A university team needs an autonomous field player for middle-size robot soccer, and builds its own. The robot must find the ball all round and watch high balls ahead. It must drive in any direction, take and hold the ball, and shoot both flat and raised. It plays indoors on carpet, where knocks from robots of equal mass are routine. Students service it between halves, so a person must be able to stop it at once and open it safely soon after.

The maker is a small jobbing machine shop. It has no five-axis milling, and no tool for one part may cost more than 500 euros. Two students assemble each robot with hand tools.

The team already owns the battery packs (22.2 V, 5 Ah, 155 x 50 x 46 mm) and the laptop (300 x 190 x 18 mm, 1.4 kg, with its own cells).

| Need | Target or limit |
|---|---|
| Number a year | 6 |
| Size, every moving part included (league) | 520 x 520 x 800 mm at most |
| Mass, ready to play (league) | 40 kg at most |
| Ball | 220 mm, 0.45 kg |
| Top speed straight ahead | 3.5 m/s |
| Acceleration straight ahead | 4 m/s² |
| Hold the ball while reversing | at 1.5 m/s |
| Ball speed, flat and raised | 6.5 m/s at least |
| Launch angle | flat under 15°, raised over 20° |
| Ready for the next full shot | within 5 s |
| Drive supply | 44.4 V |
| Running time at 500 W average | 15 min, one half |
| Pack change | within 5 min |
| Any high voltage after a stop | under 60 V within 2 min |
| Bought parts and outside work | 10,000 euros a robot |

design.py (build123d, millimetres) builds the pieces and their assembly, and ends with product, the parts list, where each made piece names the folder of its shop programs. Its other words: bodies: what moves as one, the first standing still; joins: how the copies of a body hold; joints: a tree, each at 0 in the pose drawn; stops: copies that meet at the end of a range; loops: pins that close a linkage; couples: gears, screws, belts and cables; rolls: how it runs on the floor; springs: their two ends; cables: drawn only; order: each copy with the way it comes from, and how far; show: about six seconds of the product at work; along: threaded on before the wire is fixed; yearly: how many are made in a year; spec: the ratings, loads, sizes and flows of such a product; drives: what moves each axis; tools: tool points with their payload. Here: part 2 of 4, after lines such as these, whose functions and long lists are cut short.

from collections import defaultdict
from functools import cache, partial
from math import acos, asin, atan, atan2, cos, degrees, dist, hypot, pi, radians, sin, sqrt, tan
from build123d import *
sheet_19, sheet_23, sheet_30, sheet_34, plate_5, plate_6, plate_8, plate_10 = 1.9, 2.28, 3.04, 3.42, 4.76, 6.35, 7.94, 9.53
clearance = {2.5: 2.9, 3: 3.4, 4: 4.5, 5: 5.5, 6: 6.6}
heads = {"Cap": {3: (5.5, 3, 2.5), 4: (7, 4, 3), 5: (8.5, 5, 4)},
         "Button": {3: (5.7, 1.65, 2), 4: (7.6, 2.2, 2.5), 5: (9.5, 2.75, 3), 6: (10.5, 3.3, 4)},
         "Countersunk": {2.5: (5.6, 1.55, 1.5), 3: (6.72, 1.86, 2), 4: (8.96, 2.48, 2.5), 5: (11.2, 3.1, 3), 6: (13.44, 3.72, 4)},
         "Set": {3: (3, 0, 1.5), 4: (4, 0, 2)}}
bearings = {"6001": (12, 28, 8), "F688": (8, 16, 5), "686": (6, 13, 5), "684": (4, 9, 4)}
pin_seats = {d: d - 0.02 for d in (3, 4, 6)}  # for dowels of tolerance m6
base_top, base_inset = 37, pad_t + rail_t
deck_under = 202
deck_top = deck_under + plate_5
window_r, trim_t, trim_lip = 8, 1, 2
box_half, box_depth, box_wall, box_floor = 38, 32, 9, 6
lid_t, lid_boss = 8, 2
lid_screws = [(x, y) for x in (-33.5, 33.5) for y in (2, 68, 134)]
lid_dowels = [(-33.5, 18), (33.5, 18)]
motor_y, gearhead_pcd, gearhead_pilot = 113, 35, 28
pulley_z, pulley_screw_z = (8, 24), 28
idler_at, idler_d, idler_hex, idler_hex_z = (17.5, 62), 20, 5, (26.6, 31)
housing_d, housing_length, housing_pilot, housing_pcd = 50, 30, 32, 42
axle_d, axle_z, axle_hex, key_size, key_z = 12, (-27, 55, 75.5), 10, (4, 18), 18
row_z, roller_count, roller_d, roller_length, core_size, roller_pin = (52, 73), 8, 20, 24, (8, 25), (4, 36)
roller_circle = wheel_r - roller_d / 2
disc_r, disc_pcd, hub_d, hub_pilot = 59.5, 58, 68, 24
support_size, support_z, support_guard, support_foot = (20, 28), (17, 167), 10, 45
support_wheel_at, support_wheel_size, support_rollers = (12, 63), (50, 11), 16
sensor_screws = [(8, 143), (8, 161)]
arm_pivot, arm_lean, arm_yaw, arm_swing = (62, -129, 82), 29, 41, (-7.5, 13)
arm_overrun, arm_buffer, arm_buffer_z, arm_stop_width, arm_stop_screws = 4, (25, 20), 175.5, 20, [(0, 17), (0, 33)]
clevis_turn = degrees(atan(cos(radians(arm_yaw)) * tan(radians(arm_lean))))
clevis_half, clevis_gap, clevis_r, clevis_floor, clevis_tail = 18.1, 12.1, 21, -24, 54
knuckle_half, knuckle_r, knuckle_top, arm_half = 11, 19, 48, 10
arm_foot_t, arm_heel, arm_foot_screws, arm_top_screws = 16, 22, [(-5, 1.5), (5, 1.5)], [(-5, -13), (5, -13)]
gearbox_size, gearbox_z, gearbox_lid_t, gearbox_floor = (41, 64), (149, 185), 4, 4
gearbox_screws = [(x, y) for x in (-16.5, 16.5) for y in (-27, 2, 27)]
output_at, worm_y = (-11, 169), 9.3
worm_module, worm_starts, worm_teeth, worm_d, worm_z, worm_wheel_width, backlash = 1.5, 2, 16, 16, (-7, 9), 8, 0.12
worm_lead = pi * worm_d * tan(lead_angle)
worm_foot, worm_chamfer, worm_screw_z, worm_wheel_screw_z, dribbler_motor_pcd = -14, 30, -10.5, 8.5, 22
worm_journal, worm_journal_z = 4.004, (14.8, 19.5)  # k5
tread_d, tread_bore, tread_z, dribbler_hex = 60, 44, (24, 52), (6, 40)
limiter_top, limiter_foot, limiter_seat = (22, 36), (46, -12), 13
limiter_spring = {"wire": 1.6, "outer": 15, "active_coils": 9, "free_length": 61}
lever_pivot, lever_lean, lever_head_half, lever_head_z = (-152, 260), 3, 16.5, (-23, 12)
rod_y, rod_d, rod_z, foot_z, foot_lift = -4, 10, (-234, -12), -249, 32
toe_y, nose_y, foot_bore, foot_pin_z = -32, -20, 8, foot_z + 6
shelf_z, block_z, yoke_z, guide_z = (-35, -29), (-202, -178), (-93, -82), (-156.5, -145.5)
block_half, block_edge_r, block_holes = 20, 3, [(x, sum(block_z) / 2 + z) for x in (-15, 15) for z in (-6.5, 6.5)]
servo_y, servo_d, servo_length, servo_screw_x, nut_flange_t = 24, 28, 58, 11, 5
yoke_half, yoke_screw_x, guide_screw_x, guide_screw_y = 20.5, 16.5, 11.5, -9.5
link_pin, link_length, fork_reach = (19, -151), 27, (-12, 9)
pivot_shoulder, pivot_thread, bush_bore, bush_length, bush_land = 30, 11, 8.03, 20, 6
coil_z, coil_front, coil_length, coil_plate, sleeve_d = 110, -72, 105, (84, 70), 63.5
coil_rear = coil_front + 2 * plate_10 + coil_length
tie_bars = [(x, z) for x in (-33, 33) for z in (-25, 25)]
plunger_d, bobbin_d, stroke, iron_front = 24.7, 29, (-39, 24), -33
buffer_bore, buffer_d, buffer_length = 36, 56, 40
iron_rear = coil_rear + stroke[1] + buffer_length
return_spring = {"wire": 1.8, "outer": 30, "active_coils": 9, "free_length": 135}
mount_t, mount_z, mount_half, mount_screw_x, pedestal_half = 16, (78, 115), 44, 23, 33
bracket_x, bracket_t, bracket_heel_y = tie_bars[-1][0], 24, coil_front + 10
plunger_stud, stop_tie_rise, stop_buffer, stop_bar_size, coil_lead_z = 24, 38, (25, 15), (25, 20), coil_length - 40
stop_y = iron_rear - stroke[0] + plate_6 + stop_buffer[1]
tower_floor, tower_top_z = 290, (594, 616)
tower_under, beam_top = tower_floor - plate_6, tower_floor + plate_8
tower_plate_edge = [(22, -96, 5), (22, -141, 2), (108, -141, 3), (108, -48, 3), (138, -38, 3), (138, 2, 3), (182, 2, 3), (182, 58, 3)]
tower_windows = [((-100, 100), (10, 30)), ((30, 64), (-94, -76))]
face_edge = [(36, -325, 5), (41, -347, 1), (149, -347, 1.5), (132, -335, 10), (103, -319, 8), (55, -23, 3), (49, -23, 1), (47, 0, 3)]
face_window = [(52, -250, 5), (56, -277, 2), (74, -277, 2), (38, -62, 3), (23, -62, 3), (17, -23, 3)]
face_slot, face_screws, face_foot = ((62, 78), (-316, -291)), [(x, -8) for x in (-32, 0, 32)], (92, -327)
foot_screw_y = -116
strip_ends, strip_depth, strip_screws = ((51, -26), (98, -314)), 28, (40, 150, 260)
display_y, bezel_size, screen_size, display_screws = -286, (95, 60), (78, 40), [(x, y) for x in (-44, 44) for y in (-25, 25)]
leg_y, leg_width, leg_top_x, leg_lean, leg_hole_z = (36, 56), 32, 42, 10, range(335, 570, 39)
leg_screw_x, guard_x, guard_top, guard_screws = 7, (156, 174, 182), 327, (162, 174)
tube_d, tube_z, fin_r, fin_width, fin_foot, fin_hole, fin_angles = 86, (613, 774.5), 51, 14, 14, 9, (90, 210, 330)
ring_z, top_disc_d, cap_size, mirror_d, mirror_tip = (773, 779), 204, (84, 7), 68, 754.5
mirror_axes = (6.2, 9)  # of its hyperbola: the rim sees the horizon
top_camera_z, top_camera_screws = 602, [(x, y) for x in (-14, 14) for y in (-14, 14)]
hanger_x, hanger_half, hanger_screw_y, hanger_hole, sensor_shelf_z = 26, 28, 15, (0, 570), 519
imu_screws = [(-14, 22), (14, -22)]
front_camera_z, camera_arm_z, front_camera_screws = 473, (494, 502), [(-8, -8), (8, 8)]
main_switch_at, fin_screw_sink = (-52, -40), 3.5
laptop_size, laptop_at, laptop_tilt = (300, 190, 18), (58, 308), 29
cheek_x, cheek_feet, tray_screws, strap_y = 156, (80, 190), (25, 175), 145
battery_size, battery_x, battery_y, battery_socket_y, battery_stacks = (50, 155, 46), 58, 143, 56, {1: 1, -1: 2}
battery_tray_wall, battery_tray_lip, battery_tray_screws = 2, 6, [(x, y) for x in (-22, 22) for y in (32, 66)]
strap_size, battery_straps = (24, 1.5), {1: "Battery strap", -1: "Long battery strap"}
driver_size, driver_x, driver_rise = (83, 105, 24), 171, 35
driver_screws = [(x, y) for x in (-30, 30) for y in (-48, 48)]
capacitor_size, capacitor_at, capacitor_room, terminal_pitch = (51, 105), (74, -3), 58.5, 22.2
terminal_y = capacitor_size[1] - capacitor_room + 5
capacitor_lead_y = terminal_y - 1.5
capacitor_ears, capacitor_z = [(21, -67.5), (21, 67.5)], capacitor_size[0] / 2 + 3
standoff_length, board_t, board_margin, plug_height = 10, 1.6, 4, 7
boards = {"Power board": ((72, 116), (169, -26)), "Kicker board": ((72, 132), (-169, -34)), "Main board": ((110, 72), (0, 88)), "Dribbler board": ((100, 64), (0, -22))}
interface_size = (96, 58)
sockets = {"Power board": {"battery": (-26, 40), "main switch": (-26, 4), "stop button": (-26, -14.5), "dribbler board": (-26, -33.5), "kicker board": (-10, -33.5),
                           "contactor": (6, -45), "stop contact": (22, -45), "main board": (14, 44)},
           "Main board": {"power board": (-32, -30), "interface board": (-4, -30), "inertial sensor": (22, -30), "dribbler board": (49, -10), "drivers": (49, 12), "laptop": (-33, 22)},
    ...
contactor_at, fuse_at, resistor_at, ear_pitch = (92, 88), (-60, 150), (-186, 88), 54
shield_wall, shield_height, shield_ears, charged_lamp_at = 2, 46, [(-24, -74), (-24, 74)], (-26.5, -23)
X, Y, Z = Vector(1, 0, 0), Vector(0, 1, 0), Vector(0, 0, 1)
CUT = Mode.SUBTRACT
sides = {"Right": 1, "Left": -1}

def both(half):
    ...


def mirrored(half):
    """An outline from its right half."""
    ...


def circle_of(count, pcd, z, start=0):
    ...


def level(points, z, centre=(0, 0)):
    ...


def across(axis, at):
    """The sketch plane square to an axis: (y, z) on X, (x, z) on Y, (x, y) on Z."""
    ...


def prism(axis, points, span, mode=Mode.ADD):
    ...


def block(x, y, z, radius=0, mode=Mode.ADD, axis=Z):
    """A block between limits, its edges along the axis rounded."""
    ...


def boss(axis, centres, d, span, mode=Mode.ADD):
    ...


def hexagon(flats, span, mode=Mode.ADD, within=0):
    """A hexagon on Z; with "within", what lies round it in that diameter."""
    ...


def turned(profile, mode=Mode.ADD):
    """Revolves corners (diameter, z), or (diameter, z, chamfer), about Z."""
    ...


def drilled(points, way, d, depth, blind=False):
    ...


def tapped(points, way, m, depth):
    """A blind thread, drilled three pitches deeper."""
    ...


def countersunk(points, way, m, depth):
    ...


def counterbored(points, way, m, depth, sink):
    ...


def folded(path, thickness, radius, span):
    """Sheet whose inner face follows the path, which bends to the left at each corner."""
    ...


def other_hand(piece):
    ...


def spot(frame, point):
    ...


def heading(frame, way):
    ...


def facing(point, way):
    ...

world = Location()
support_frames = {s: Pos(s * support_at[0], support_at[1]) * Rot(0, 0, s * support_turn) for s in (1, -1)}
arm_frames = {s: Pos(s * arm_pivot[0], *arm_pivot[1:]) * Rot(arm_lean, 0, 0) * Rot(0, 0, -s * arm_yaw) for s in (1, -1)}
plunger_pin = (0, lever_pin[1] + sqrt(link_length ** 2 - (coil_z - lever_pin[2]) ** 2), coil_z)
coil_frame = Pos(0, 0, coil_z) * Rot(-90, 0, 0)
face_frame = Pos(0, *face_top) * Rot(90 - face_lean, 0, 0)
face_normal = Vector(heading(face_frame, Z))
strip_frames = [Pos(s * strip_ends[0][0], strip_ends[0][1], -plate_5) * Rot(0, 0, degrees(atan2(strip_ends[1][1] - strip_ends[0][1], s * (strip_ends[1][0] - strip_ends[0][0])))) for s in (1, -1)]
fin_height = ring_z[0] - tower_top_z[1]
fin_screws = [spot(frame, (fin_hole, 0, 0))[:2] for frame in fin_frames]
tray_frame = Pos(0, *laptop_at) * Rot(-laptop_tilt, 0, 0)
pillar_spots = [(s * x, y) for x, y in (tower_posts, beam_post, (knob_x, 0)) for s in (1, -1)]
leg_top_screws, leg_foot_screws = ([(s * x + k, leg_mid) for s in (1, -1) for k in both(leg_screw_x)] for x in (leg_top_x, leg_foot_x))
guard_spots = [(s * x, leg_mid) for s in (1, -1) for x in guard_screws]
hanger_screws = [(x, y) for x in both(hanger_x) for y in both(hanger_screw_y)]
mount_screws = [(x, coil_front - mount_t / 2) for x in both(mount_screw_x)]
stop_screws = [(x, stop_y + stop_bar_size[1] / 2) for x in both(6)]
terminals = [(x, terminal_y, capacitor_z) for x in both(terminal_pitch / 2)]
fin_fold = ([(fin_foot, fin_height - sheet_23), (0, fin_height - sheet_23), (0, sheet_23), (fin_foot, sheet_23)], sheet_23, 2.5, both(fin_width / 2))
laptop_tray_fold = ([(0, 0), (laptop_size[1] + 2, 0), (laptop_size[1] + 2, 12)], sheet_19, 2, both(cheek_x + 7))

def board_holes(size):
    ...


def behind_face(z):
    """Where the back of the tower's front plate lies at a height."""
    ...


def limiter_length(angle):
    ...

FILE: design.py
@cache
def make_dribbler_motor_shaft():
    with BuildPart() as part:
        turned([(0, -20), (4, -20), (4, 15, 0.3), (0, 15)])
        block(both(2), (1.5, 3), (5, 15), mode=CUT)
    return part.part


@cache
def make_limiter_barrel():
    with BuildPart() as part:
        out, home = (limiter_length(angle) - limiter_length(0) for angle in (arm_swing[0], arm_swing[1] + arm_overrun))
        turned([(0, 3), (5, 3), (5, 7), (10, 7), (10, limiter_seat - 2), (7, limiter_seat - 2), (7, limiter_seat), (10, limiter_seat), (10, 38, 0.5), (3.06, 38), (3.06, 30 + out),
                (7, 30 + out), (7, 26 + home), (0, 26 + home)])
        boss(X, [(0, 0)], 9, both(3))
        boss(X, [(0, 0)], 4.06, both(3), CUT)
    return part.part


@cache
def make_limiter_seat():
    with BuildPart() as part:
        boss(Z, [(0, 0)], 16, (limiter_seat - 2, limiter_seat))
        block(both(3.5), (-14, 3.5), (limiter_seat - 2, limiter_seat), 3.5, CUT)
    return part.part


@cache
def make_limiter_rod():
    with BuildPart() as part:
        eye = limiter_length(0)
        seat = eye - limiter_seat
        turned([(0, 26), (6.94, 26), (6.94, 30), (3, 30), (3, seat - 2), (11, seat - 2), (11, seat), (16, seat), (16, seat + 1.5), (5, seat + 3), (5, eye - 3), (0, eye - 3)])
        boss(X, [(0, eye)], 9, both(3))
        boss(X, [(0, eye)], 4.06, both(3), CUT)
    return part.part


@cache
def make_limiter_spring():
    return make_sleeve(limiter_spring["outer"] - 2 * limiter_spring["wire"], limiter_spring["outer"], limiter_length(0) - 2 * limiter_seat)


@cache
def make_limiter_spacer():
    return make_sleeve(4.2, 8, clevis_gap - 3.2)


@cache
def make_magnet():
    with BuildPart() as part:
        boss(Z, [(0, 0)], 6, (0, 3))
    return part.part


@cache
def make_angle_sensor():
    with BuildPart() as part:
        block(both(18), both(4.5), (0, 3), 4)
        boss(Z, [(0, 0)], 20, (0, 7))
        boss(Z, [(0, 0)], 11, (0, 1), CUT)
        boss(Z, [(x, 0) for x in both(14)], clearance[3], (0, 3), CUT)
    return part.part


# ---------------------------------------------------------------- kicker

@cache
def make_kick_lever():
    with BuildPart() as part:
        half, (chin, crown) = lever_head_half, lever_head_z
        prism(Y, mirrored([(block_half, block_z[0], 3), (block_half, block_z[1])]), (-14, 12))
        fillet(part.edges().filter_by(Axis.X).group_by(Axis.Z)[-1].sort_by(Axis.Y)[0], block_edge_r)
        prism(X, [(-14, chin), (2, chin), (2, shelf_z[0]), (servo_y + 14, shelf_z[0]), (servo_y + 14, shelf_z[1]), (9, shelf_z[1]), (9, crown, 6), (-14, crown, 6)], both(half))
        prism(Y, mirrored([(block_half, block_z[1]), (16.5, block_z[1] + 7, 8), (9, shelf_z[0] - 10, 8), (half, shelf_z[0])]), (2, 12))
        block(both(9), (12, link_pin[0] + 7), (link_pin[1] - 7, link_pin[1] + 7))
        block(both(3.4), (12, link_pin[0] + 7), (link_pin[1] - 7, link_pin[1] + 7), mode=CUT)
        block(both(4.5), (servo_y - 5, servo_y + 14), shelf_z, mode=CUT)
        boss(Z, [(0, rod_y)], rod_d + 0.1, (block_z[0], crown), CUT)
        boss(X, [(0, 0)], 6, both(half), CUT)
        boss(X, [link_pin], 6, both(9), CUT)
        boss(Y, block_holes, clearance[3], (-14, 12), CUT)
        boss(Z, [(x, servo_y) for x in both(servo_screw_x)], clearance[3], shelf_z, CUT)
        boss(Y, [(x, sum(guide_z) / 2) for x in both(guide_screw_x)], 3, (2, 12), CUT)
    return part.part


@cache
def make_kick_rod():
    with BuildPart() as part:
        spigot = foot_bore + 0.03
        turned([(0, foot_z + 0.5), (spigot, foot_z + 0.5, 0.5), (spigot, rod_z[0]), (rod_d, rod_z[0]), (rod_d, rod_z[1], 0.8), (0, rod_z[1])])
        boss(X, [(0, foot_pin_z)], pin_seats[3], both(rod_d / 2), CUT)
        boss(Y, [(0, sum(yoke_z) / 2)], 3, both(rod_d / 2), CUT)
    return part.part


@cache
def make_kick_foot():
    with BuildPart() as part:
        prism(X, [(toe_y, foot_z, 2), (6.5, foot_z, 2), (6.5, rod_z[0]), (-8, rod_z[0], 8), (toe_y, foot_z + 6, 2)], both(6))
        boss(Z, [(0, 0)], foot_bore, (foot_z, rod_z[0]), CUT)
        boss(X, [(0, foot_pin_z)], pin_seats[3], both(6), CUT)
    return part.part


@cache
def make_rod_clamp():
    with BuildPart() as part:
        block(both(yoke_half), (-15, 1.5), yoke_z, 1)
        block(both(rod_d / 2 + 0.05), (rod_y - rod_d / 2 - 0.05, 12), yoke_z, rod_d / 2 + 0.05, CUT)
        countersunk([(x, -15, sum(yoke_z) / 2) for x in (-yoke_screw_x, 0, yoke_screw_x)], -Y, 3, 16.5)
    return part.part


@cache
def make_lift_yoke():
    with BuildPart() as part:
        prism(Z, mirrored([(13.5, 15.5, 3), (13.5, 1.5), (yoke_half, 1.5), (yoke_half, servo_y + 13, 10)]), yoke_z)
        block(both(7), (0, servo_y + 7), yoke_z, 7, CUT)
        boss(Z, [(x, servo_y) for x in both(servo_screw_x)], 3, yoke_z, CUT)
        tapped([(x, 1.5, sum(yoke_z) / 2) for x in both(yoke_screw_x)], -Y, 3, 10)
    return part.part


@cache
def make_rod_guide():
    """Its round nose strikes the flat shot, in line with the link."""
    with BuildPart() as part:
        low, high = guide_z
        prism(X, [(nose_y, low, (high - low) / 2), (2, low), (2, high), (nose_y, high, (high - low) / 2)], both(18))
        block(both(rod_d / 2 + 0.15), (rod_y - rod_d / 2 - 0.15, 12), guide_z, rod_d / 2 + 0.15, CUT)
        counterbored([(x, nose_y, sum(guide_z) / 2) for x in both(guide_screw_x)], -Y, 3, 2 - nose_y, guide_screw_y - nose_y)
    return part.part


@cache
def make_height_servo():
    """A pair of thrust bearings in its foot takes the screw's collar, and a spring brake holds the screw: a kick does not reach the gears."""
    with BuildPart() as part:
        turned([(6.06, 0), (servo_d, 0), (servo_d, servo_length, 0.6), (0, servo_length), (0, 15), (6.06, 15), (6.06, 8), (14.1, 8), (14.1, 5), (6.06, 5)])
        drilled([(x, 0, 0) for x in both(servo_screw_x)], -Z, 3, 7)
    return part.part


@cache
def make_ball_screw():
    with BuildPart() as part:
        end = yoke_z[0] - nut_flange_t - shelf_z[1]
        turned([(0, end - 3), (12, end - 3), (12, end), (8, end), (8, -8), (6, -8), (6, 5), (14, 5), (14, 8), (6, 8), (6, 15), (0, 15)])
    return part.part


@cache
def make_ball_nut():
    with BuildPart() as part:
        length = yoke_z[1] - yoke_z[0]
        boss(Z, [(0, 0)], 13.95, (0, length))
        block(both(15), both(8), (-nut_flange_t, 0), 5)
        boss(Z, [(0, 0)], 8.06, (-nut_flange_t, length), CUT)
        boss(Z, [(x, 0) for x in both(servo_screw_x)], clearance[3], (-nut_flange_t, 0), CUT)
    return part.part


@cache
def make_lever_bracket():
    """Both brackets stand on the coil mount's milled top and lie against the coil plate, which lines up their bores."""
    with BuildPart() as part:
        (y, z), back = lever_pivot, coil_front
        prism(X, [(y - 11, z - 11, 11), (back - mount_t, z - 11, 16), (back - mount_t, mount_z[1]), (back, mount_z[1]), (back, deck_under - 10, 5), (bracket_heel_y + 8, deck_under - 10),
                  (bracket_heel_y + 8, deck_under), (back - 5, deck_under, 5), (back - 5, deck_under + 10, 5), (back, deck_under + 18, 5), (back, z + 11, 28), (y - 11, z + 11, 11)], both(bracket_t / 2))
        boss(X, [lever_pivot], 11, both(bracket_t / 2), CUT)
        boss(Y, [(0, coil_z + tie_bars[1][1])], clearance[5], (back - mount_t, back), CUT)
        boss(Z, [(0, bracket_heel_y)], 5, (deck_under - 10, deck_under), CUT)
    return part.part


@cache
def make_lever_bush():
    """Reamed over size for what its press fit closes it; only a short land bears, so that the two need not be quite in line.
    The land lies next to the lever, where it shears the shoulder screw and hardly bends it."""
    with BuildPart() as part:
        face, collar = lever_head_half + 0.4, bracket_x - bracket_t / 2
        end = collar + bush_length
        turned([(bush_bore, face), (13, face, 0.3), (13, collar), (11.03, collar), (11.03, end, 0.5), (8.5, end), (8.5, face + bush_land), (bush_bore, face + bush_land)])
    return part.part


@cache
def make_shoulder_screw():
    with BuildPart() as part:
        tip, head = lever_head_half - pivot_thread, lever_head_half + pivot_shoulder
        turned([(0, tip), (6, tip, 0.5), (6, lever_head_half), (7.97, lever_head_half), (7.97, head), (13, head), (13, head + 5.5, 0.5), (0, head + 5.5)])  # ISO 7379, 8 f9 x 30
        hexagon(4, (head + 2.2, head + 5.5), CUT)
    return part.part


@cache
def make_kick_link():
    with BuildPart() as part:
        block((-6.5, link_length + 6.5), both(6.5), both(plate_6 / 2), 6.5)
        boss(Z, [(0, 0), (link_length, 0)], 6, both(plate_6 / 2), CUT)
    return part.part


@cache
def make_link_pin():
    with BuildPart() as part:
        turned([(0, -10.5), (9, -10.5, 0.4), (9, -9), (5.95, -9), (5.95, 9.1), (5, 9.1), (5, 9.9), (5.95, 9.9), (5.95, 11.2, 0.4), (0, 11.2)])  # groove for DIN 6799 size 5
    return part.part


@cache
def make_plunger_rod():
    with BuildPart() as part:
        nose, root = (plunger_pin[1] + reach for reach in fork_reach)
        turned([(0, nose), (plunger_d, nose, 1), (plunger_d, iron_front, 0.5), (0, iron_front)])
        tapped([(0, 0, iron_front)], Z, 12, plunger_stud + 3)
        for x in (both(3.4), (9, 13), (-13, -9)):
            block(x, both(13), (nose, root), mode=CUT)
        boss(X, [(0, plunger_pin[1])], 6, both(9), CUT)
    return part.part


@cache
def make_plunger_core():
    with BuildPart() as part:
        tip = iron_front - plunger_stud
        turned([(0, tip), (12, tip, 1.2), (12, iron_front - 3), (9.5, iron_front - 3), (9.5, iron_front), (plunger_d, iron_front, 1), (plunger_d, iron_rear, 0.5), (0, iron_rear)])
        tapped([(0, 0, iron_rear)], Z, 6, 16)
    return part.part


@cache
def make_plunger_collar():
    with BuildPart() as part:
        boss(Z, [(0, 0)], buffer_d, (0, plate_6))
        countersunk([(0, 0, plate_6)], Z, 6, plate_6)
    return part.part


@cache
def make_bobbin():
    """Its ends pass through the coil plates and guide the plunger."""
    with BuildPart() as part:
        a, b, neck = coil_front + plate_10 + 0.2, coil_rear - plate_10 - 0.2, bobbin_d - 0.2
        turned([(25, coil_front), (neck, coil_front, 0.5), (neck, a), (56, a), (56, a + 4), (bobbin_d, a + 4), (bobbin_d, b - 4), (56, b - 4), (56, b), (neck, b), (neck, coil_rear, 0.5), (25, coil_rear)])
    return part.part


@cache
def make_coil():
    return make_sleeve(bobbin_d, 54, coil_length - 8.4)


@cache
def make_coil_sleeve():
    with BuildPart() as part:
        turned([(sleeve_d - 6, 0), (sleeve_d, 0), (sleeve_d, coil_length), (sleeve_d - 6, coil_length)])
        drilled([(-sleeve_d / 2, 0, coil_lead_z)], -X, 8.5, 5)  # for the coil's leads
    return part.part


def coil_plate_features(bottom):
    block(both(coil_plate[0] / 2), (-coil_plate[1] / 2, bottom), (0, plate_10), 2)
    boss(Z, [(0, 0)], bobbin_d, (0, plate_10), CUT)
    boss(Z, tie_bars, clearance[5], (0, plate_10), CUT)


@cache
def make_front_coil_plate():
    with BuildPart() as part:
        coil_plate_features(coil_plate[1] / 2)
    return part.part


@cache
def make_rear_coil_plate():
    with BuildPart() as part:
        coil_plate_features(coil_z - base_top)
        block(both(10), (-stop_tie_rise - 8, -stop_tie_rise + 8), (0, plate_10), 2)
        countersunk([(0, -stop_tie_rise, 0)], -Z, 5, plate_10)
        tapped([(x, coil_z - base_top, plate_10 / 2) for x in both(mount_screw_x)], Y, 5, 10)
    return part.part


def tie_rod(length):
    with BuildPart() as part:
        turned([(0, 0), (10, 0, 0.5), (10, length, 0.5), (0, length)])
        tapped([(0, 0, 0)], -Z, 5, 12)
        tapped([(0, 0, length)], Z, 5, 12)
    return part.part


@cache
def make_tie_bar():
    return tie_rod(coil_length)


@cache
def make_stop_tie():
    return tie_rod(stop_y - coil_rear)


@cache
def make_coil_mount():
    with BuildPart() as part:
        prism(Y, mirrored([(mount_half, mount_z[0], 3), (mount_half, mount_z[1], 2), (16, mount_z[1]), (16, coil_z - 16, 15)]), (coil_front - mount_t, coil_front))
        boss(Y, [(x, coil_z + z) for x, z in tie_bars if z < 0], clearance[5], (coil_front - mount_t, coil_front), CUT)
        tapped(level(mount_screws, mount_z[0]), -Z, 5, 13)
    return part.part


@cache
def make_coil_pedestal():
    with BuildPart() as part:
        block(both(pedestal_half), (coil_front - mount_t, coil_front), (base_top, mount_z[0]))
        boss(Z, mount_screws, clearance[5], (base_top, mount_z[0]), CUT)
    return part.part


@cache
def make_return_spring():
    return make_sleeve(return_spring["outer"] - 2 * return_spring["wire"], return_spring["outer"], iron_rear - coil_rear)


@cache
def make_kick_buffer():
    """A kick that misses the ball brings 26 J: 13 mm of squeeze and 4.1 kN, with the return spring still 5 mm from solid.
    Butyl swallows the blow; a lively rubber would throw the plunger back too hard for the return buffer."""
    return make_sleeve(buffer_bore, buffer_d, buffer_length)


@cache
def make_stop_bar():
    with BuildPart() as part:
        width, thickness = stop_bar_size
        block(both(width / 2), (stop_y, stop_y + thickness), (coil_z - 12, deck_under))
        tapped(level(stop_screws, deck_under), Z, 4, 9)
        tapped([(0, stop_y, coil_z)], -Y, 6, 13)
        boss(Y, [(0, coil_z + stop_tie_rise)], clearance[5], (stop_y, stop_y + thickness), CUT)
    return part.part


@cache
def make_stud_buffer(d, height):
    with BuildPart() as part:
        turned([(0, -12), (6, -12, 0.5), (6, 0), (d, 0), (d, height, 1.5), (0, height)])
    return part.part


# ---------------------------------------------------------------- tower

@cache
def make_tower_plate():
    with BuildPart() as part:
        through = (tower_under, tower_floor)
        prism(Z, mirrored(tower_plate_edge), through)
        for x, y in tower_windows:
            block(x, y, through, window_r, CUT)
        boss(Z, pillar_spots[:4] + leg_foot_screws, clearance[5], through, CUT)
        boss(Z, guard_spots, clearance[4], through, CUT)
        boss(Z, [(x, foot_screw_y) for x in both(face_foot[0])], 5, through, CUT)
        boss(Z, [main_switch_at], 12.3, through, CUT)
    return part.part


@cache
def make_cross_beam():
    with BuildPart() as part:
        through = (tower_floor, beam_top)
        block(both(guard_x[2]), leg_y, through, 2)
        boss(Z, leg_foot_screws, clearance[5], through, CUT)
        boss(Z, guard_spots, clearance[4], through, CUT)
        countersunk(level(pillar_spots[2:4], beam_top), Z, 5, plate_8)
    return part.part


@cache
def make_laptop_guard():
    with BuildPart() as part:
        prism(Y, [(guard_x[0], beam_top), (guard_x[2], beam_top), (guard_x[1], guard_top, 2), (guard_x[0], guard_top, 2)], both(plate_10 / 2))
        tapped([(x, 0, beam_top) for x in guard_screws], -Z, 4, 12)
    return part.part


@cache
def make_front_plate():
    with BuildPart() as part:
        through = (-plate_5, 0)
        prism(Z, mirrored(face_edge), through)
        prism(Z, mirrored(face_window), through, CUT)
        for s in (1, -1):
            block([s * x for x in face_slot[0]], face_slot[1], through, 5, CUT)
        block(both(screen_size[0] / 2 + 1.5), [display_y + y for y in both(screen_size[1] / 2 + 1.5)], through, 1, CUT)
        boss(Z, face_screws, clearance[6], through, CUT)
        boss(Z, [(x, display_y + y) for x, y in display_screws], 3, through, CUT)
        countersunk(level(mirrored([face_foot]), 0), Z, 5, plate_5)
        countersunk([spot(frame, (x, 0, plate_5)) for frame in strip_frames for x in strip_screws], Z, 3, plate_5)
    return part.part


@cache
def make_corner_strip():
    with BuildPart() as part:
        length = round(dist(*strip_ends))
        prism(Y, [(0, 0), (length, 0), (length, -8, 2), (length - 45, -strip_depth, 10), (0, -strip_depth, 2)], both(plate_6 / 2))
        tapped([(x, 0, 0) for x in strip_screws], Z, 3, 9)
    return part.part


@cache
def make_front_plate_foot():
    with BuildPart() as part:
        top = tower_floor + 19
        prism(X, [behind_face(tower_floor), (foot_screw_y + 8, tower_floor), (foot_screw_y + 8, top, 2), behind_face(top)], both(8))
        tapped([spot(face_frame, (0, face_foot[1], -plate_5))], face_normal, 5, 12.5)
        boss(Z, [(0, foot_screw_y)], clearance[5], (tower_floor, top), CUT)
    return part.part


@cache
def make_display_bezel():
    with BuildPart() as part:
        block(both(bezel_size[0] / 2), both(bezel_size[1] / 2), (0, sheet_19), 1)
        block(both(screen_size[0] / 2), both(screen_size[1] / 2), (0, sheet_19), 1, CUT)
    return part.part


@cache
def make_display():
    with BuildPart() as part:
        block(both(interface_size[0] / 2), both(interface_size[1] / 2), (-plate_5 - board_t, -plate_5))
        block(both(screen_size[0] / 2 + 1), both(screen_size[1] / 2 + 1), (-plate_5, -0.2))
        boss(Z, display_screws, clearance[3], (-plate_5 - board_t, -plate_5), CUT)
    return part.part


@cache
def make_right_tower_leg():
    """A T section with a solid block at each end."""
    def centre(z):
        return leg_top_x + (tower_top_z[0] - z) * tan(radians(leg_lean))

    with BuildPart() as part:
        low, high, half = beam_top, tower_top_z[0], leg_width / 2
        prism(Y, [(centre(low) - half, low), (centre(low) + half, low), (centre(high) + half, high), (centre(high) - half, high)], leg_y)
        for s in (1, -1):
            a, b = low + 18, high - 16
            prism(Y, [(centre(a) + 2.5 * s, a, 6.5), (centre(a) + 30 * s, a), (centre(b) + 30 * s, b), (centre(b) + 2.5 * s, b, 6.5)], (leg_y[0], leg_y[1] - 4), CUT)
        boss(Y, [(centre(z) + x, z) for z in leg_hole_z for x in both(10)], 4.5, (leg_y[1] - 4, leg_y[1]), CUT)
        tapped(level(leg_foot_screws[:2], low), -Z, 5, 12)
        tapped(level(leg_top_screws[:2], high), Z, 5, 10)
    return part.part


@cache
def make_left_tower_leg():
    return other_hand(make_right_tower_leg())


@cache
def make_tower_top():
    with BuildPart() as part:
        (low, high), half = tower_top_z, leg_top_x + leg_width / 2
        prism(Z, mirrored([(45, behind_face(low)[0]), (half, -27, 8), (half, 60, 8)]), tower_top_z)
        prism(X, [behind_face(low), behind_face(high), (-60, high), (-60, low)], both(half), CUT)
        boss(Z, [(0, 0)], tube_d + 0.5, (tube_z[0], high), CUT)
        block(both(20.3), both(20.3), (top_camera_z, high), 5, CUT)
        boss(Z, [(0, 0)], 18, (low, top_camera_z), CUT)
        boss(Z, top_camera_screws, clearance[3], (low, top_camera_z), CUT)
        counterbored(level(hanger_screws, tube_z[0]), Z, 3, tube_z[0] - low, 6)
        counterbored(level(leg_top_screws, high), Z, 5, high - low, 5.5)
        counterbored(level(fin_screws, low), -Z, 3, high - low, fin_screw_sink)
        tapped([spot(face_frame, (x, y, -plate_5)) for x, y in face_screws], face_normal, 6, 11)
    return part.part


@cache
def make_clear_tube():
    return make_sleeve(tube_d - 4, tube_d, tube_z[1] - tube_z[0])


@cache
def make_mirror_fin():
    with BuildPart() as part:
        folded(*fin_fold)
        boss(Y, [(fin_hole, 0)], 3, (0, fin_height), CUT)
    return part.part


@cache
def make_mirror_ring():
    with BuildPart() as part:
        low, high = ring_z
        turned([(12, low + 2), (tube_d + 0.5, low + 2), (tube_d + 0.5, low), (120, low, 0.5), (120, high, 0.5), (12, high)])
        countersunk(level(fin_screws, high), Z, 3, high - low)
    return part.part


@cache
def make_mirror():
    """A hyperboloid, polished."""
    with BuildPart() as part:
        back, (a, b), rim = ring_z[0] + 2, mirror_axes, mirror_d / 2
        with BuildSketch(Plane.XZ):
            with BuildLine():
                curve = Spline([(r, mirror_tip + a * (hypot(1, r / b) - 1)) for r in (rim / 8 * k for k in range(9))], tangents=[(1, 0), (b * hypot(b, rim), a * rim)])
                Polyline(curve @ 1, (rim, back), (5.97, back), (5.97, back + 3), (5.5, back + 3.5), (0, back + 3.5), curve @ 0)
            make_face()
        revolve(axis=Axis.Z)
        tapped([(0, 0, back + 3.5)], Z, 5, 11.5)
    return part.part


@cache
def make_top_disc():
    return make_sleeve(clearance[5], top_disc_d, sheet_19)


@cache
def make_top_cap():
    with BuildPart() as part:
        d, height = cap_size
        turned([(clearance[5], 0), (d, 0, 0.3), (d, height, 2.5), (10, height), (10, height / 2), (clearance[5], height / 2)])
    return part.part


@cache
def make_top_camera():
    with BuildPart() as part:
        block(both(20), both(20), (0, 28), 5.5)
        chamfer(part.edges().group_by(Axis.Z)[-1], 2)
        boss(Z, [(0, 0)], 25.4, (22, 28), CUT)  # C-mount, 1 inch x 32
        drilled(level(top_camera_screws, 0), -Z, 3, 6)
        block(both(6), both(2.5), (0, 6), mode=CUT)
    return part.part


@cache
def make_lens():
    with BuildPart() as part:
        turned([(0, -4), (25.4, -4), (25.4, 0), (32, 0, 1), (32, 23), (38, 24), (38, 69, 0.6), (33, 69), (33, 66.8), (35, 66.8), (35, 66), (0, 66)])
    return part.part


@cache
def make_lens_glass():
    with BuildPart() as part:
        with BuildSketch(Plane.XZ):
            with BuildLine():
                Polyline((0, 69), (0, 66), (17.5, 66), (17.5, 66.5))
                TangentArc((0, 69), (17.5, 66.5), tangent=(1, 0))
            make_face()
        revolve(axis=Axis.Z)
    return part.part


@cache
def make_hanger_plate():
    with BuildPart() as part:
        low, high = sensor_shelf_z + plate_6, tower_top_z[0]
        block(both(plate_6 / 2), both(hanger_half - 4), (low, high))
        boss(X, [hanger_hole], 8, both(plate_6 / 2), CUT)
        tapped([(0, y, low) for y in both(hanger_screw_y)], -Z, 3, 8)
        tapped([(0, y, high) for y in both(hanger_screw_y)], Z, 3, 8)
    return part.part


@cache
def make_sensor_shelf():
    with BuildPart() as part:
        block(both(hanger_x + 5), both(hanger_half), (0, plate_6), 4)
        countersunk(level(hanger_screws, 0), -Z, 3, plate_6)
        boss(Z, imu_screws, 3, (0, plate_6), CUT)
        boss(Z, [(0, 0)], 5, (0, plate_6), CUT)
    return part.part


@cache
def make_inertial_sensor():
    with BuildPart() as part:
        block(both(18), both(26), (0, 3), 3)
        prism(Y, mirrored([(18, 3), (16, 17, 5)]), both(18))
        boss(Z, imu_screws, clearance[3], (0, 3), CUT)
    return part.part

@cache
def make_camera_swivel():
    with BuildPart() as part:
        low, high = camera_arm_z[1], sensor_shelf_z
        turned([(clearance[5], low), (12, low), (12, low + 3), (24, low + 6), (24, high - 6), (12, high - 3), (12, high), (clearance[5], high)])
        drilled([(0, -12, (low + high) / 2)], -Y, 4, 11)
    return part.part


@cache
def make_camera_bracket():
    with BuildPart() as part:
        low, high = camera_arm_z
        prism(Y, [(-18, low), (14.5, low, 5), (14.5, 449), (21, 449), (21, high, 2), (-18, high)], both(14))
        boss(Z, [(0, 0)], clearance[5], camera_arm_z, CUT)
        countersunk([(21, y, front_camera_z + z) for y, z in front_camera_screws], X, 3, 6.5)
    return part.part


@cache
def make_front_camera():
    with BuildPart() as part:
        block(both(14.5), (-21, 18), both(14.5), 2, axis=Y)
        boss(Y, [(0, 0)], 25.4, (-21, -15), CUT)  # C-mount, 1 inch x 32
        drilled([(14.5, y, z) for y, z in front_camera_screws], X, 3, 7)
        block(both(6), (12, 18), both(2.5), mode=CUT)
    return part.part


# ---------------------------------------------------------------- electrics

@cache
def make_laptop_tray():
    with BuildPart() as part:
        folded(*laptop_tray_fold)
        boss(Y, [(y, x) for x in both(cheek_x) for y in tray_screws], clearance[4], (-sheet_19, 0), CUT)
    return part.part


@cache
def make_tray_cheek():
    with BuildPart() as part:
        (front, rear), under = cheek_feet, [spot(tray_frame, (0, y, -sheet_19)) for y in (tray_screws[0] - 10, *tray_screws, tray_screws[1] + 8)]
        notch = [spot(tray_frame, (0, strap_y + y, z - sheet_19))[1:] for y, z in ((15, 0), (13, -3), (-13, -3), (-15, 0))]
        prism(X, [(front - 8, deck_top), (front + 8, deck_top), (front + 12, deck_top + 52, 8), (rear - 14, deck_top + 14, 8), (rear - 8, deck_top), (rear + 24, deck_top), under[3][1:],
                  *notch, under[0][1:]], both(plate_6 / 2))
        tapped([(0, y, deck_top) for y in cheek_feet], -Z, 4, 8.5)
        tapped(under[1:3], heading(tray_frame, Z), 4, 9)
    return part.part


@cache
def make_laptop():
    with BuildPart() as part:
        width, depth, height = laptop_size
        block(both(width / 2), (0, depth), (0, height - 7), 8)
        block(both(width / 2 - 1), (1, depth - 1), (height - 7, height - 6), 7)
        block(both(width / 2), (0, depth), (height - 6, height), 8)
    return part.part


@cache
def make_strap(width, top_width, waist, height):
    with BuildPart() as part:
        span, t = both(strap_size[0] / 2), strap_size[1]
        prism(Y, mirrored([(width / 2 + t, -t, t), (width / 2 + t, waist + 0.4), (top_width / 2 + 1, height + t, t)]), span)
        prism(Y, mirrored([(width / 2, 0), (width / 2, waist), (top_width / 2, height)]), span, CUT)
    return part.part


@cache
def make_battery_tray():
    """A bay on each side of the plunger, walled off from it and from the drive units."""
    with BuildPart() as part:
        x, y, wall = battery_size[2] / 2 + 0.3, battery_size[1] / 2 + 0.3, battery_tray_wall
        wide = x + strap_size[1]
        block(both(battery_x), (battery_tray_screws[0][1] - 8, y + wall), (0, 5))
        block(both(battery_x), (-y - wall, 16 - y), (0, 5))
        for s, count in battery_stacks.items():
            def bay(span):
                return sorted(s * (battery_x + k) for k in span)

            top = wall + count * battery_size[0]
            block(bay(both(wide + wall)), both(y + wall), (0, top + 2), wall)
            block(bay(both(x)), both(y), (wall, top + 2), mode=CUT)
            block(bay(both(wide)), both(y - 10), (wall, top + 2), mode=CUT)
            block(bay((0, wide + wall)), (-strap_size[0] / 2 - 4, y - 10), (wall + battery_tray_lip, top + 2), mode=CUT)
            block(bay(both(x)), (y, y + wall), (top - battery_size[0] + battery_tray_lip, top + 2), mode=CUT)
            for k in (1, -1):
                block(bay((k * (x - 0.3), k * wide)), both(strap_size[0] / 2 + 1), (0, wall), mode=CUT)
        boss(Z, battery_tray_screws, 4.8, (0, 5), CUT)
    return part.part


@cache
def make_battery():
    with BuildPart() as part:
        block(both(battery_size[0] / 2), both(battery_size[1] / 2), (0, battery_size[2]), 4, axis=Y)
        block(both(18), (battery_socket_y - 5, battery_socket_y + 5), (battery_size[2] - 3, battery_size[2]), 2, CUT)
    return part.part


@cache
def make_motor_driver():
    with BuildPart() as part:
        width, length, height = driver_size
        block(both(width / 2), both(length / 2), (0, 2), 2)
        block(both(width / 2), both(length / 2 - 10), (2, height), 2)
        boss(Z, driver_screws, clearance[4], (0, 2), CUT)
        for y in (-30, -10, 10, 30):
            block((-width / 2, -width / 2 + 5), (y - 7, y + 7), (8, 18), mode=CUT)
    return part.part


@cache
def make_capacitor():
    with BuildPart() as part:
        d, length = capacitor_size
        top = length - capacitor_room
        boss(Y, [(0, capacitor_z)], d, (-capacitor_room, top))
        boss(Y, [(x, z) for x, _, z in terminals], 13, (top, terminal_y))
        drilled(terminals, Y, 5, 9)
    return part.part


@cache
def make_ring_terminal():
    with BuildPart() as part:
        boss(Y, [(0, 0)], 10, (0, 1))
        block(both(2), (0, 1), (0, 10))
        boss(Z, [(0, capacitor_lead_y - terminal_y)], 5.5, (8, 17))
        boss(Y, [(0, 0)], 5.3, (0, 1), CUT)
    return part.part


@cache
def make_capacitor_box():
    with BuildPart() as part:
        r = capacitor_size[0] / 2 + 0.3
        crown, (ear_x, ear_y) = capacitor_z + capacitor_size[0] / 2, capacitor_ears[1]
        prism(Y, mirrored([(r + 3, 0), (r + 3, crown + 3, r + 2)]), both(capacitor_room + 3.3))
        block((ear_x - 7, ear_x + 7), both(ear_y + 6), (0, 5), 4)
        prism(Y, mirrored([(r, 0), (r, crown, r - 0.5)]), both(capacitor_room + 0.3), CUT)
        boss(Z, capacitor_ears, 4.8, (0, 5), CUT)
        boss(Z, [(0, capacitor_lead_y)], 8.5, (capacitor_z, crown + 3), CUT)
        block((r - 1, r + 4), (capacitor_lead_y - 2.5, capacitor_lead_y + 2.5), (0, 11), mode=CUT)  # for the bleeder's lead
        boss(Y, [(x, z) for x, _, z in terminals], 4.5, (capacitor_room, capacitor_room + 3.3), CUT)  # for a meter's probes and the key
    return part.part


@cache
def make_kicker_guard():
    """Keeps fingers off the 400 V board; it slides up its leads."""
    with BuildPart() as part:
        x, y = (side / 2 + 0.5 for side in boards["Kicker board"][0])
        (ear_x, ear_y), top = shield_ears[1], shield_height + shield_wall
        block(both(x + shield_wall), both(y + shield_wall), (0, top), shield_wall)
        block((ear_x - 7, ear_x + 7), both(ear_y + 6), (0, 5), 4)
        block(both(x), both(y), (0, shield_height), mode=CUT)
        boss(Z, shield_ears, 4.8, (0, 5), CUT)
        with BuildSketch(across(Z, shield_height)):
            with Locations(*sockets["Kicker board"].values(), charged_lamp_at):
                RectangleRounded(8, 13, 2)
            with Locations((0, 19)), GridLocations(8, 0, 7, 1):
                SlotOverall(34, 2.5, rotation=90)
        extrude(amount=shield_wall, mode=CUT)
    return part.part


@cache
def make_ethernet_module():
    with BuildPart() as part:
        for x in both(10.16):
            block((x - 1.25, x + 1.25), both(7.6), (0, 8.5))
        block(both(11.5), both(12.5), (8.5, 10.1))
        block(both(8), (-15, 6), (10.1, 23.5))
        block(both(5.9), (-15, -3), (13, 20), mode=CUT)  # RJ45
    return part.part


@cache
def make_edge_trim(window, thickness):
    def grown(by):
        return [(low - by, high + by) for low, high in window]

    with BuildPart() as part:
        block(*window, (0, thickness), window_r)
        for z in (-trim_t, thickness):
            block(*grown(trim_lip), (z, z + trim_t), window_r + trim_lip)
        block(*grown(-trim_t), (-trim_t, thickness + trim_t), window_r - trim_t, CUT)
    return part.part


@cache
def make_grommet():
    with BuildPart() as part:
        turned([(5.5, -4), (8.5, -4), (8.5, 0), (12, 0), (12, 1.5, 0.5), (5.5, 1.5)])
    return part.part


def bare_board(size):
    with BuildPart() as part:
        block(both(size[0] / 2), both(size[1] / 2), (0, board_t))
        boss(Z, board_holes(size), 3.2, (0, board_t), CUT)
    return part.part


@cache
def make_power_board():
    return bare_board(boards["Power board"][0])


@cache
def make_kicker_board():
    return bare_board(boards["Kicker board"][0])


@cache
def make_main_board():
    return bare_board(boards["Main board"][0])


@cache
def make_dribbler_board():
    return bare_board(boards["Dribbler board"][0])


@cache
def make_interface_board():
    return bare_board(interface_size)


@cache
def make_eared_unit(width, height, studs=True):
    """A contactor or a fuse holder, with two terminal studs, or a resistor with a lead."""
    with BuildPart() as part:
        block(both(ear_pitch / 2 + 6), both(7), (0, 5), 4)
        block(both(21), both(width / 2), (0, height), 3)
        if studs:
            boss(Z, [(x, 0) for x in both(12)], 8, (height, height + 5))
        boss(Z, [(x, 0) for x in both(ear_pitch / 2)], clearance[4], (0, 5), CUT)
    return part.part


@cache
def make_stop_button():
    with BuildPart() as part:
        turned([(0, -40), (20, -40), (20, -16), (22, -16), (22, 0), (29, 0), (29, 10, 1), (18, 10), (18, 17), (40, 17), (40, 29, 5), (0, 29)])
    return part.part


@cache
def make_main_switch():
    with BuildPart() as part:
        block(both(8), both(14), (-plate_6 - 20, -plate_6), 1)
        turned([(0, -plate_6), (12, -plate_6), (12, 6), (4, 6), (6, 22, 1.5), (0, 22)])
    return part.part


# ---------------------------------------------------------------- standard parts

@cache
def make_screw(kind, m, length):
    d, height, key = heads[kind][m]
    head = {"Cap": [(m, 0), (d, 0), (d, height, 0.1 * m), (0, height)],
            "Button": [(m, 0), (d, 0), (d, 0.15 * height), (0.9 * d, 0.4 * height), (0.5 * d, height), (0, height)],
            "Countersunk": [(m, -height), (d, 0), (0, 0)], "Set": [(m, 0), (0, 0)]}[kind]
    with BuildPart() as part:
        turned([(0, -length), (m, -length, 0.12 * m), *head])
        hexagon(key, (head[-1][1] - 0.45 * m, head[-1][1]), CUT)
    return part.part


@cache
def make_sleeve(bore, d, length):
    with BuildPart() as part:
        turned([(bore, 0), (d, 0), (d, length), (bore, length)])
    return part.part


@cache
def make_dowel(d, length):
    with BuildPart() as part:
        turned([(0, 0), (d, 0, 0.1 * d), (d, length, 0.1 * d), (0, length)])
    return part.part


@cache
def make_nut(m, flats, height):
    with BuildPart() as part:
        hexagon(flats, (0, height))
        boss(Z, [(0, 0)], m, (0, height), CUT)
    return part.part


@cache
def make_lock_nut():
    with BuildPart() as part:
        hexagon(8, (0, 4.7))
        turned([(0, 4.7), (7.5, 4.7), (7.5, 6.2, 0.55), (0, 6.2)])
        boss(Z, [(0, 0)], 5, (0, 6.2), CUT)
    return part.part


@cache
def make_standoff(m, flats, length, stud):
    with BuildPart() as part:
        hexagon(flats, (0, length))
        boss(Z, [(0, 0)], m, (-stud, 0))
        drilled([(0, 0, length)], Z, m, 8)
    return part.part


@cache
def make_clip():
    with BuildPart() as part:
        turned([(5, 0), (11, 0), (11, 0.7), (5, 0.7)])
        block((0, 6), both(2.05), (0, 0.7), mode=CUT)
    return part.part


@cache
def make_key():
    with BuildPart() as part:
        block(both(key_size[0] / 2), (3.5, 3.5 + key_size[0]), both(key_size[1] / 2), key_size[0] / 2, axis=Y)
    return part.part


@cache
def make_flanged_bush():
    with BuildPart() as part:
        turned([(8.02, -1), (15, -1), (15, 0), (10, 0), (10, 5.5, 0.3), (8.02, 5.5)])
    return part.part


@cache
def make_inner_ring(name):
    bore, d, width = bearings[name]
    return make_sleeve(bore, bore + 0.32 * (d - bore), width)


@cache
def make_outer_ring(name):
    bore, d, width = bearings[name]
    inside = bore + 0.32 * (d - bore) + 0.1
    with BuildPart() as part:
        rim = [(d, width - 1), (d + 2, width - 1), (d + 2, width)] if name.startswith("F") else [(d, width, 0.3)]
        turned([(inside, 0), (d, 0, 0.3), *rim, (inside, width)])
    return part.part


# ---------------------------------------------------------------- assembly

places, bodies = defaultdict(list), defaultdict(list, chassis=[])
joins, joints, stops, loops, couples, springs, drives, tyres = [], [], [], [], [], [], [], []


class Bench:
    """Steps of assembly, given in the frame of one unit."""

    def __init__(self, frame=world, body="chassis"):
        self.frame, self.body, self.steps = frame, body, []

    def copy(self, piece, place=world, body=None):
        places[piece].append(self.frame * place)
        name = f"{piece}-{len(places[piece])}"
        bodies[body or self.body].append(name)
        return name

    def step(self, names, way=None, travel=0, **how):
        self.steps.append({"put": names, **({"from": heading(self.frame, way), "travel": travel} if travel else {}), **how})
        return names

    def put(self, piece, place=world, way=None, travel=0, body=None, **how):
        return self.step([self.copy(piece, place, body)], way, travel, **how)[0]

    def spread(self, piece, points, way, travel, body=None):
        return self.step([self.copy(piece, facing(point, way), body) for point in points], way, travel)

    def screws(self, kind, m, length, points, way, body=None, clear=2, locked=False):
        return self.spread(f"{kind} screw M{m}x{length}" + " with thread lock" * locked, points, way, length + clear, body)

    def bearing(self, size, place, inner_body, outer_body, way, travel):
        """Both rings in one step; gives the outer."""
        return self.step([self.copy(f"Bearing {size} inner ring", place, inner_body), self.copy(f"Bearing {size} outer ring", place, outer_body)], way, travel)[1]

    def fit(self, name, unit, way=None, travel=0, **how):
        self.steps.append({"group": name, "steps": unit.steps})
        self.step(["@" + name], way, travel, **how)

    def joint(self, name, on, at, axis, kind="hinge", **more):
        joints.append({"name": name, "type": kind, "on": on, "moves": name, "at": spot(self.frame, at), "axis": heading(self.frame, axis), **more})


def omni_wheel(frame, wheel):
    bench, rollers = Bench(frame, wheel), []
    bench.put("Wheel hub")
    for z, s, stagger in zip(row_z, (-1, 1), (180 / roller_count, 0)):
        row = Pos(0, 0, z) * Rot(0, 0, stagger) * Rot(90 - 90 * s, 0, 0)
        bench.put("Wheel disc", row, Z * s, 20)
        for k in range(roller_count):
            name = f"{wheel} roller {len(rollers) + 1}"
            roller = Bench(frame * row * Rot(0, 0, 360 * k / roller_count) * Pos(roller_circle, 0) * Rot(90, 0, 0), name)
            core = roller.put("Roller core")
            rollers.append(roller.put("Roller", world, Z, 30))
            joins.append([rollers[-1], core, "overmould"])
            roller.put("Dowel 4x36", Pos(0, 0, -roller_pin[1] / 2), Z, 40, wheel)
            roller.joint(name, wheel, (0, 0, 0), Z)
            bench.fit(name, roller, Z * s, 25)
        bench.put("Wheel disc", row * Rot(180, 0, 0), Z * s, 20)
        bench.screws("Button", 4, 16, circle_of(4, disc_pcd, z + s * sheet_34, stagger), Z * s)
    tyres.append([wheel, *rollers])
    return bench


def drive_unit(frame, corner):
    wheel, motor, idler = (f"{corner} {name}" for name in ("wheel", "motor", "idler"))
    bench, on_motor, on_idler = Bench(frame), Pos(0, motor_y), Pos(*idler_at)
    box = bench.put("Belt box")
    bench.put("Bearing housing", world, -Z, 20)
    bench.screws("Countersunk", 4, 12, circle_of(3, housing_pcd, box_floor, 90), Z)
    gearmotor = bench.step([bench.copy(piece, on_motor) for piece in ("Gearhead", "Drive motor", "Drive encoder")] + [bench.copy("Gearhead shaft", on_motor, motor)], -Z, 40)
    bench.screws("Countersunk", 4, 12, [spot(on_motor, p) for p in circle_of(4, gearhead_pcd, box_floor, 45)], Z)

    axle = Bench(frame, wheel)
    axle.put("Wheel shaft")
    axle.bearing("6001", Pos(0, 0, axle_z[0]), wheel, "chassis", Z, 110)
    axle.put("Shaft spacer", world, Z, 100)
    axle.put("Key", Pos(0, 0, key_z), Y, 10)
    large = axle.put("Wheel pulley", world, Z, 75)
    bench.fit(f"{corner} axle", axle, Z, 70)
    small = bench.put("Motor pulley", on_motor, Z, 35, motor)
    bench.spread("Set screw M4x5 with thread lock", [(0, motor_y + 10, pulley_screw_z)], Y, 25, motor)
    belt = bench.put("Belt", in_place="threaded")

    tensioner, roller = Bench(frame * on_idler), Bench(frame * on_idler, idler)
    tensioner.put("Idler pin")
    shell = roller.put("Idler")
    for z, way in ((pulley_z[0], -Z), (pulley_z[1] - bearings["686"][2], Z)):
        outer = roller.bearing("686", Pos(0, 0, z), "chassis", idler, way, 10)
        joins.append([outer, shell, "press"])
    tensioner.fit(idler, roller, Z, 25)
    tensioner.put("Clip", Pos(0, 0, pulley_z[1] + 0.15), -X, 12)
    bench.fit(f"{corner} tensioner", tensioner, Z, 45)
    bench.spread("Washer M5", [(*idler_at, 0)], -Z, 12)
    bench.spread("Lock nut", [(*idler_at, -1)], -Z, 12)

    joins.extend([dowel, box, "press"] for dowel in bench.spread("Dowel 3x12", level(lid_dowels, box_depth - 5.5), Z, 15))
    cover = Bench(frame * Pos(0, 0, box_depth))
    lid = cover.put("Belt box lid")
    outer = cover.bearing("6001", world, wheel, "chassis", -Z, 12)
    joins.append([outer, lid, "press"])
    bench.fit(f"{corner} lid", cover, Z, 50)
    bench.screws("Countersunk", 3, 16, level(lid_screws, box_depth + lid_t), Z)
    bench.fit(wheel, omni_wheel(frame, wheel), Z, 45)
    bench.spread("Wide washer M5", [(0, 0, axle_z[2] + 1)], Z, 10, wheel)
    bench.screws("Button", 5, 12, [(0, 0, axle_z[2] + 3)], Z, wheel, locked=True)

    forward = Z if frame.position.X > 0 else -Z
    for name, at in ((wheel, (0, 0, row_z[1])), (motor, (0, motor_y, 0)), (idler, (*idler_at, 16))):
        bench.joint(name, "chassis", at, forward)
    couples.extend([{"follows": motor, "drive": wheel, "between": [small, large], "belt": belt}, {"follows": idler, "drive": wheel, "between": [shell, large], "belt": belt, "crossed": True}])
    # 0.093 N m lasting and 0.28 at the driver's limit, 15,250 rpm at 44.4 V, through 15:1 and 2:1 at 79 per cent
    drives.append({"joint": wheel, "by": [gearmotor[0], gearmotor[3]], "rated": 2.2, "peak": 6.5, "speed": 3050})
    return bench


def ball_support(side, s):
    bench = Bench(support_frames[s])
    bracket, wheel = bench.put(f"{side} support bracket"), f"{side.lower()} support wheel"
    centre = (s * support_wheel_at[0], 0, support_wheel_at[1])
    bench.step([bench.copy(piece, facing(centre, Y), wheel) for piece in ("Support wheel", "Support rollers")], X * -s, 55)
    joins.append([bench.put("Dowel 6x28", facing(centre, Y) * Pos(0, 0, -support_size[1] / 2), -Y, 32), bracket, "press"])
    bench.put("Ball sensor", Pos(s * sensor_screws[0][0], support_size[1] / 2, (sensor_screws[0][1] + sensor_screws[1][1]) / 2) * Rot(0, 90 - 90 * s, 0), Y, 10)
    bench.screws("Cap", 3, 16, [(s * x, support_size[1] / 2 + 10, z) for x, z in sensor_screws], Y)
    bench.joint(wheel, "chassis", centre, Y)
    return bench


def dribbler(side, s):
    arm, wheel, worm, barrel, rod = (f"{side.lower()} {name}" for name in ("arm", "dribbler", "worm", "limiter", "limiter rod"))
    frame, out, on_clevis, on_pivot = arm_frames[s], X * s, Rot(-clevis_turn, 0, 0), Rot(0, 90 * s, 0)
    bench = Bench(frame, arm)
    clevis = bench.put(f"{side} arm clevis", on_clevis, body="chassis")
    for k in (1, -1):
        joins.append([bench.put("Flanged bush", facing((k * clevis_gap, 0, 0), X * k), body="chassis", path=[heading(frame, X * -7 * k), heading(frame, Z * 35)]), clevis, "press"])
    knuckle = bench.put("Arm knuckle", world, Z, 50)
    pivot = Bench(frame * on_pivot * Rot(0, 0, 180), arm)
    joins.append([pivot.put("Arm pin"), pivot.put("Magnet", Pos(0, 0, -clevis_half), -Z, 6), "glue"])
    bench.fit(f"{arm} pin", pivot, out, 42)
    bench.spread("Set screw M4x5 with thread lock", [(0, 8, 0)], Y, 20)
    bench.put("Angle sensor", on_clevis * Plane((-s * clevis_half, 0, 0), x_dir=Y, z_dir=-out).location, -out, 10, "chassis")
    bench.screws("Cap", 3, 8, [spot(on_clevis, (-s * (clevis_half + 3), y, 0)) for y in both(14)], -out, "chassis")

    foot = spot(on_clevis, (0, *limiter_foot))
    strut = Bench(frame * Plane(foot, x_dir=X, z_dir=Vector(0, *limiter_top) - Vector(foot)).location, barrel)
    ends = strut.step([strut.copy("Limiter barrel"), strut.copy("Limiter rod", body=rod)])
    spring = strut.put("Limiter spring", Pos(0, 0, limiter_seat), -Z, 62)
    strut.put("Limiter seat", world, Y, 20)
    bench.fit(barrel, strut, Y, 45)
    bench.step([bench.copy("Limiter spacer", facing((3.1 * k, *foot[1:]), X * k), "chassis") for k in (1, -1)], Y, 30)
    joins.append([bench.put("Dowel 4x36", facing((-18, *foot[1:]), X), out, 40, "chassis"), clevis, "press"])
    joins.append([bench.put("Dowel 4x20", facing((-10, *limiter_top), X), out, 25), knuckle, "press"])
    bench.put("Dribbler arm", world, Z, 20)
    bench.screws("Cap", 4, 25, level(arm_foot_screws, knuckle_top + arm_foot_t), Z, locked=True)

    head, on_motor = Bench(frame, arm), Pos(0, worm_y, gearbox_z[0])
    housing = head.put("Worm housing")
    motor = head.step([head.copy("Dribbler motor", on_motor), head.copy("Dribbler motor shaft", on_motor, worm)], -Z, 20)
    head.screws("Countersunk", 2.5, 10, [spot(on_motor, p) for p in circle_of(4, dribbler_motor_pcd, gearbox_floor, 45)], Z)
    bench.fit(f"{arm} head", head, Z, 90)
    bench.screws("Countersunk", 4, 12, level(arm_top_screws, gearbox_z[0] + gearbox_floor), Z)
    on_shaft = Pos(0, *output_at) * on_pivot * Rot(0, 0, 90 * s)
    rings = [bench.bearing("F688", facing((k * (gearbox_size[0] / 2 - 4), *output_at), X * k), wheel, arm, X * k, 10) for k in (1, -1)]
    gear = bench.put("Worm wheel", on_shaft, Z, 35, wheel)
    bench.put("Dribbler shaft", on_shaft, -out, 80, wheel)
    joins.extend([outer, housing, "press"] for outer in rings)
    bench.screws("Set", 3, 4, [spot(on_shaft, (0, 7.2, worm_wheel_screw_z))], Z, wheel, 12, locked=True)
    bench.step([bench.copy(f"Thrust bearing {ring} washer", Pos(0, worm_y, output_at[1] + worm_foot - drop), body) for ring, drop, body in (("seat", 4, arm), ("shaft", 2.8, worm))], Z, 40)
    spindle = Bench(frame * Pos(0, worm_y, output_at[1]), worm)  # the worm stands on the anvil while its bearing is pressed down to the shoulder
    screw = spindle.put("Worm")
    outer = spindle.bearing("684", Pos(0, 0, worm_journal_z[0]), worm, arm, Z, 8)
    joins.append([outer.replace("outer", "inner"), screw, "press"])
    bench.fit(worm, spindle, Z, 35, lead=worm_lead, at=spot(frame, (0, worm_y, 0)))
    bench.spread("Set screw M3x4 with thread lock", [(0, worm_y + 5.5, output_at[1] + worm_screw_z)], Y, 25, worm)
    bench.screws("Button", 4, 8, [(0, gearbox_size[1] / 2, output_at[1] + worm_screw_z)], Y)
    bench.put("Worm housing lid", Pos(0, 0, gearbox_z[1]), Z, 12)
    bench.screws("Countersunk", 2.5, 10, level(gearbox_screws, gearbox_z[1] + gearbox_lid_t), Z)
    tyre = Bench(frame * on_shaft, wheel)
    joins.append([tyre.put("Dribbler hub"), tyre.put("Dribbler tread", world, Z, 35), "glue"])
    bench.fit(wheel, tyre, out, 35)
    bench.spread("Wide washer M3", [spot(on_shaft, (0, 0, tread_z[1]))], out, 6, wheel)
    bench.screws("Button", 3, 8, [spot(on_shaft, (0, 0, tread_z[1] + 0.8))], out, wheel, locked=True)

    bench.joint(arm, "chassis", (0, 0, 0), -X, range=arm_swing, holds_by="posed")
    bench.joint(wheel, arm, (0, *output_at), X)
    bench.joint(worm, arm, (0, worm_y, output_at[1]), Z)
    strut.joint(barrel, "chassis", (0, 0, 0), X)
    strut.joint(rod, barrel, (0, 0, 30), -Z, "slide")
    loops.append({"between": [rod, arm], "at": spot(frame, (0, *limiter_top)), "axis": heading(frame, X)})
    stops.extend({"joint": arm, "at": angle, "between": pair} for angle, pair in zip(arm_swing, (ends, [housing, housing.replace("Worm housing", "Arm buffer")])))
    springs.append({"copy": spring, "from": [barrel, spot(strut.frame, (0, 0, limiter_seat))], "to": [rod, spot(strut.frame, (0, 0, limiter_length(0) - limiter_seat))]})
    couples.append({"follows": worm, "drive": wheel, "ratio": -worm_teeth / worm_starts, "between": [screw, gear]})
    # 0.085 N m lasting and 0.093 at the driver's limit, 7,400 rpm at 22.2 V, through 8:1 at 55 per cent
    drives.append({"joint": wheel, "by": motor, "rated": 0.37, "peak": 0.41, "speed": 5550})
    return bench


def solenoid():
    bench, inside = Bench(), coil_front + plate_10
    bobbin = bench.put("Bobbin", coil_frame)
    joins.append([bench.put("Coil", coil_frame * Pos(0, 0, inside + 4.2), in_place="wound"), bobbin, "linked"])
    bench.put("Coil sleeve", coil_frame * Pos(0, 0, inside), Y, 120)
    joins.append([bench.spread("Grommet", [(-sleeve_d / 2, inside + coil_lead_z, coil_z)], -X, 10)[0], "Coil sleeve-1", "glue"])
    rear = Bench()
    rear.put("Rear coil plate", coil_frame * Pos(0, 0, coil_rear - plate_10))
    rear.spread("Stop tie", [(0, coil_rear, coil_z + stop_tie_rise)], Y, 10)
    rear.screws("Countersunk", 5, 20, [(0, coil_rear - plate_10, coil_z + stop_tie_rise)], -Y, locked=True)
    bench.fit("rear coil plate", rear, Y, 15)
    bench.spread("Tie bar", [(x, coil_rear - plate_10, coil_z + z) for x, z in tie_bars], -Y, 120)
    bench.screws("Cap", 5, 20, [(x, coil_rear, coil_z + z) for x, z in tie_bars], Y, locked=True)
    bench.put("Front coil plate", coil_frame * Pos(0, 0, coil_front), -Y, 15)
    bench.put("Coil mount", world, -Y, 15)
    for side, s in sides.items():
        bracket = Bench()
        joins.append([bracket.put("Lever bracket", Pos(s * bracket_x, 0)), bracket.put("Lever bush", facing((0, *lever_pivot), X * s), X * -s, 25), "press"])
        bench.fit(f"{side.lower()} lever bracket", bracket, -Y, 30)
    bench.screws("Cap", 5, 35, [(x, coil_front - mount_t, coil_z + z) for x, z in tie_bars], -Y, locked=True)
    plunger = Bench(coil_frame, "plunger")
    joins.append([plunger.put("Plunger core"), plunger.put("Plunger rod", world, -Z, 35), "glue"])  # epoxy in the thread
    bench.fit("plunger", plunger, Y, 190)
    joins.append([bench.put("Kick buffer", coil_frame * Pos(0, 0, coil_rear), Y, 140), "Rear coil plate-1", "glue"])
    spring = bench.put("Return spring", coil_frame * Pos(0, 0, coil_rear), Y, 140)
    bench.put("Plunger collar", coil_frame * Pos(0, 0, iron_rear), Y, 35, "plunger")
    bench.screws("Countersunk", 6, 20, [(0, iron_rear + plate_6, coil_z)], Y, "plunger", clear=25, locked=True)
    stop = Bench()
    stop.put("Stop bar")
    stop.spread("Return buffer", [(0, stop_y, coil_z)], -Y, 15)
    bench.fit("back stop", stop, Y, 30)
    bench.screws("Cap", 5, 30, [(0, stop_y + stop_bar_size[1], coil_z + stop_tie_rise)], Y, locked=True)
    bench.joint("plunger", "chassis", (0, iron_front, coil_z), -Y, "slide", range=stroke)
    springs.append({"copy": spring, "from": ["chassis", (0, coil_rear, coil_z)], "to": ["plunger", (0, iron_rear, coil_z)]})
    stops.extend({"joint": "plunger", "at": at, "between": ["Plunger collar-1", buffer]} for at, buffer in zip(stroke, ("Return buffer-1", "Kick buffer-1")))
    # 320 J in the capacitors drive up to 88 A through the coil, and the ball leaves at about 8.5 m/s
    drives.append({"joint": "plunger", "by": ["Bobbin-1", "Plunger core-1"], "rated": 450, "peak": 860, "speed": 5400})
    return bench
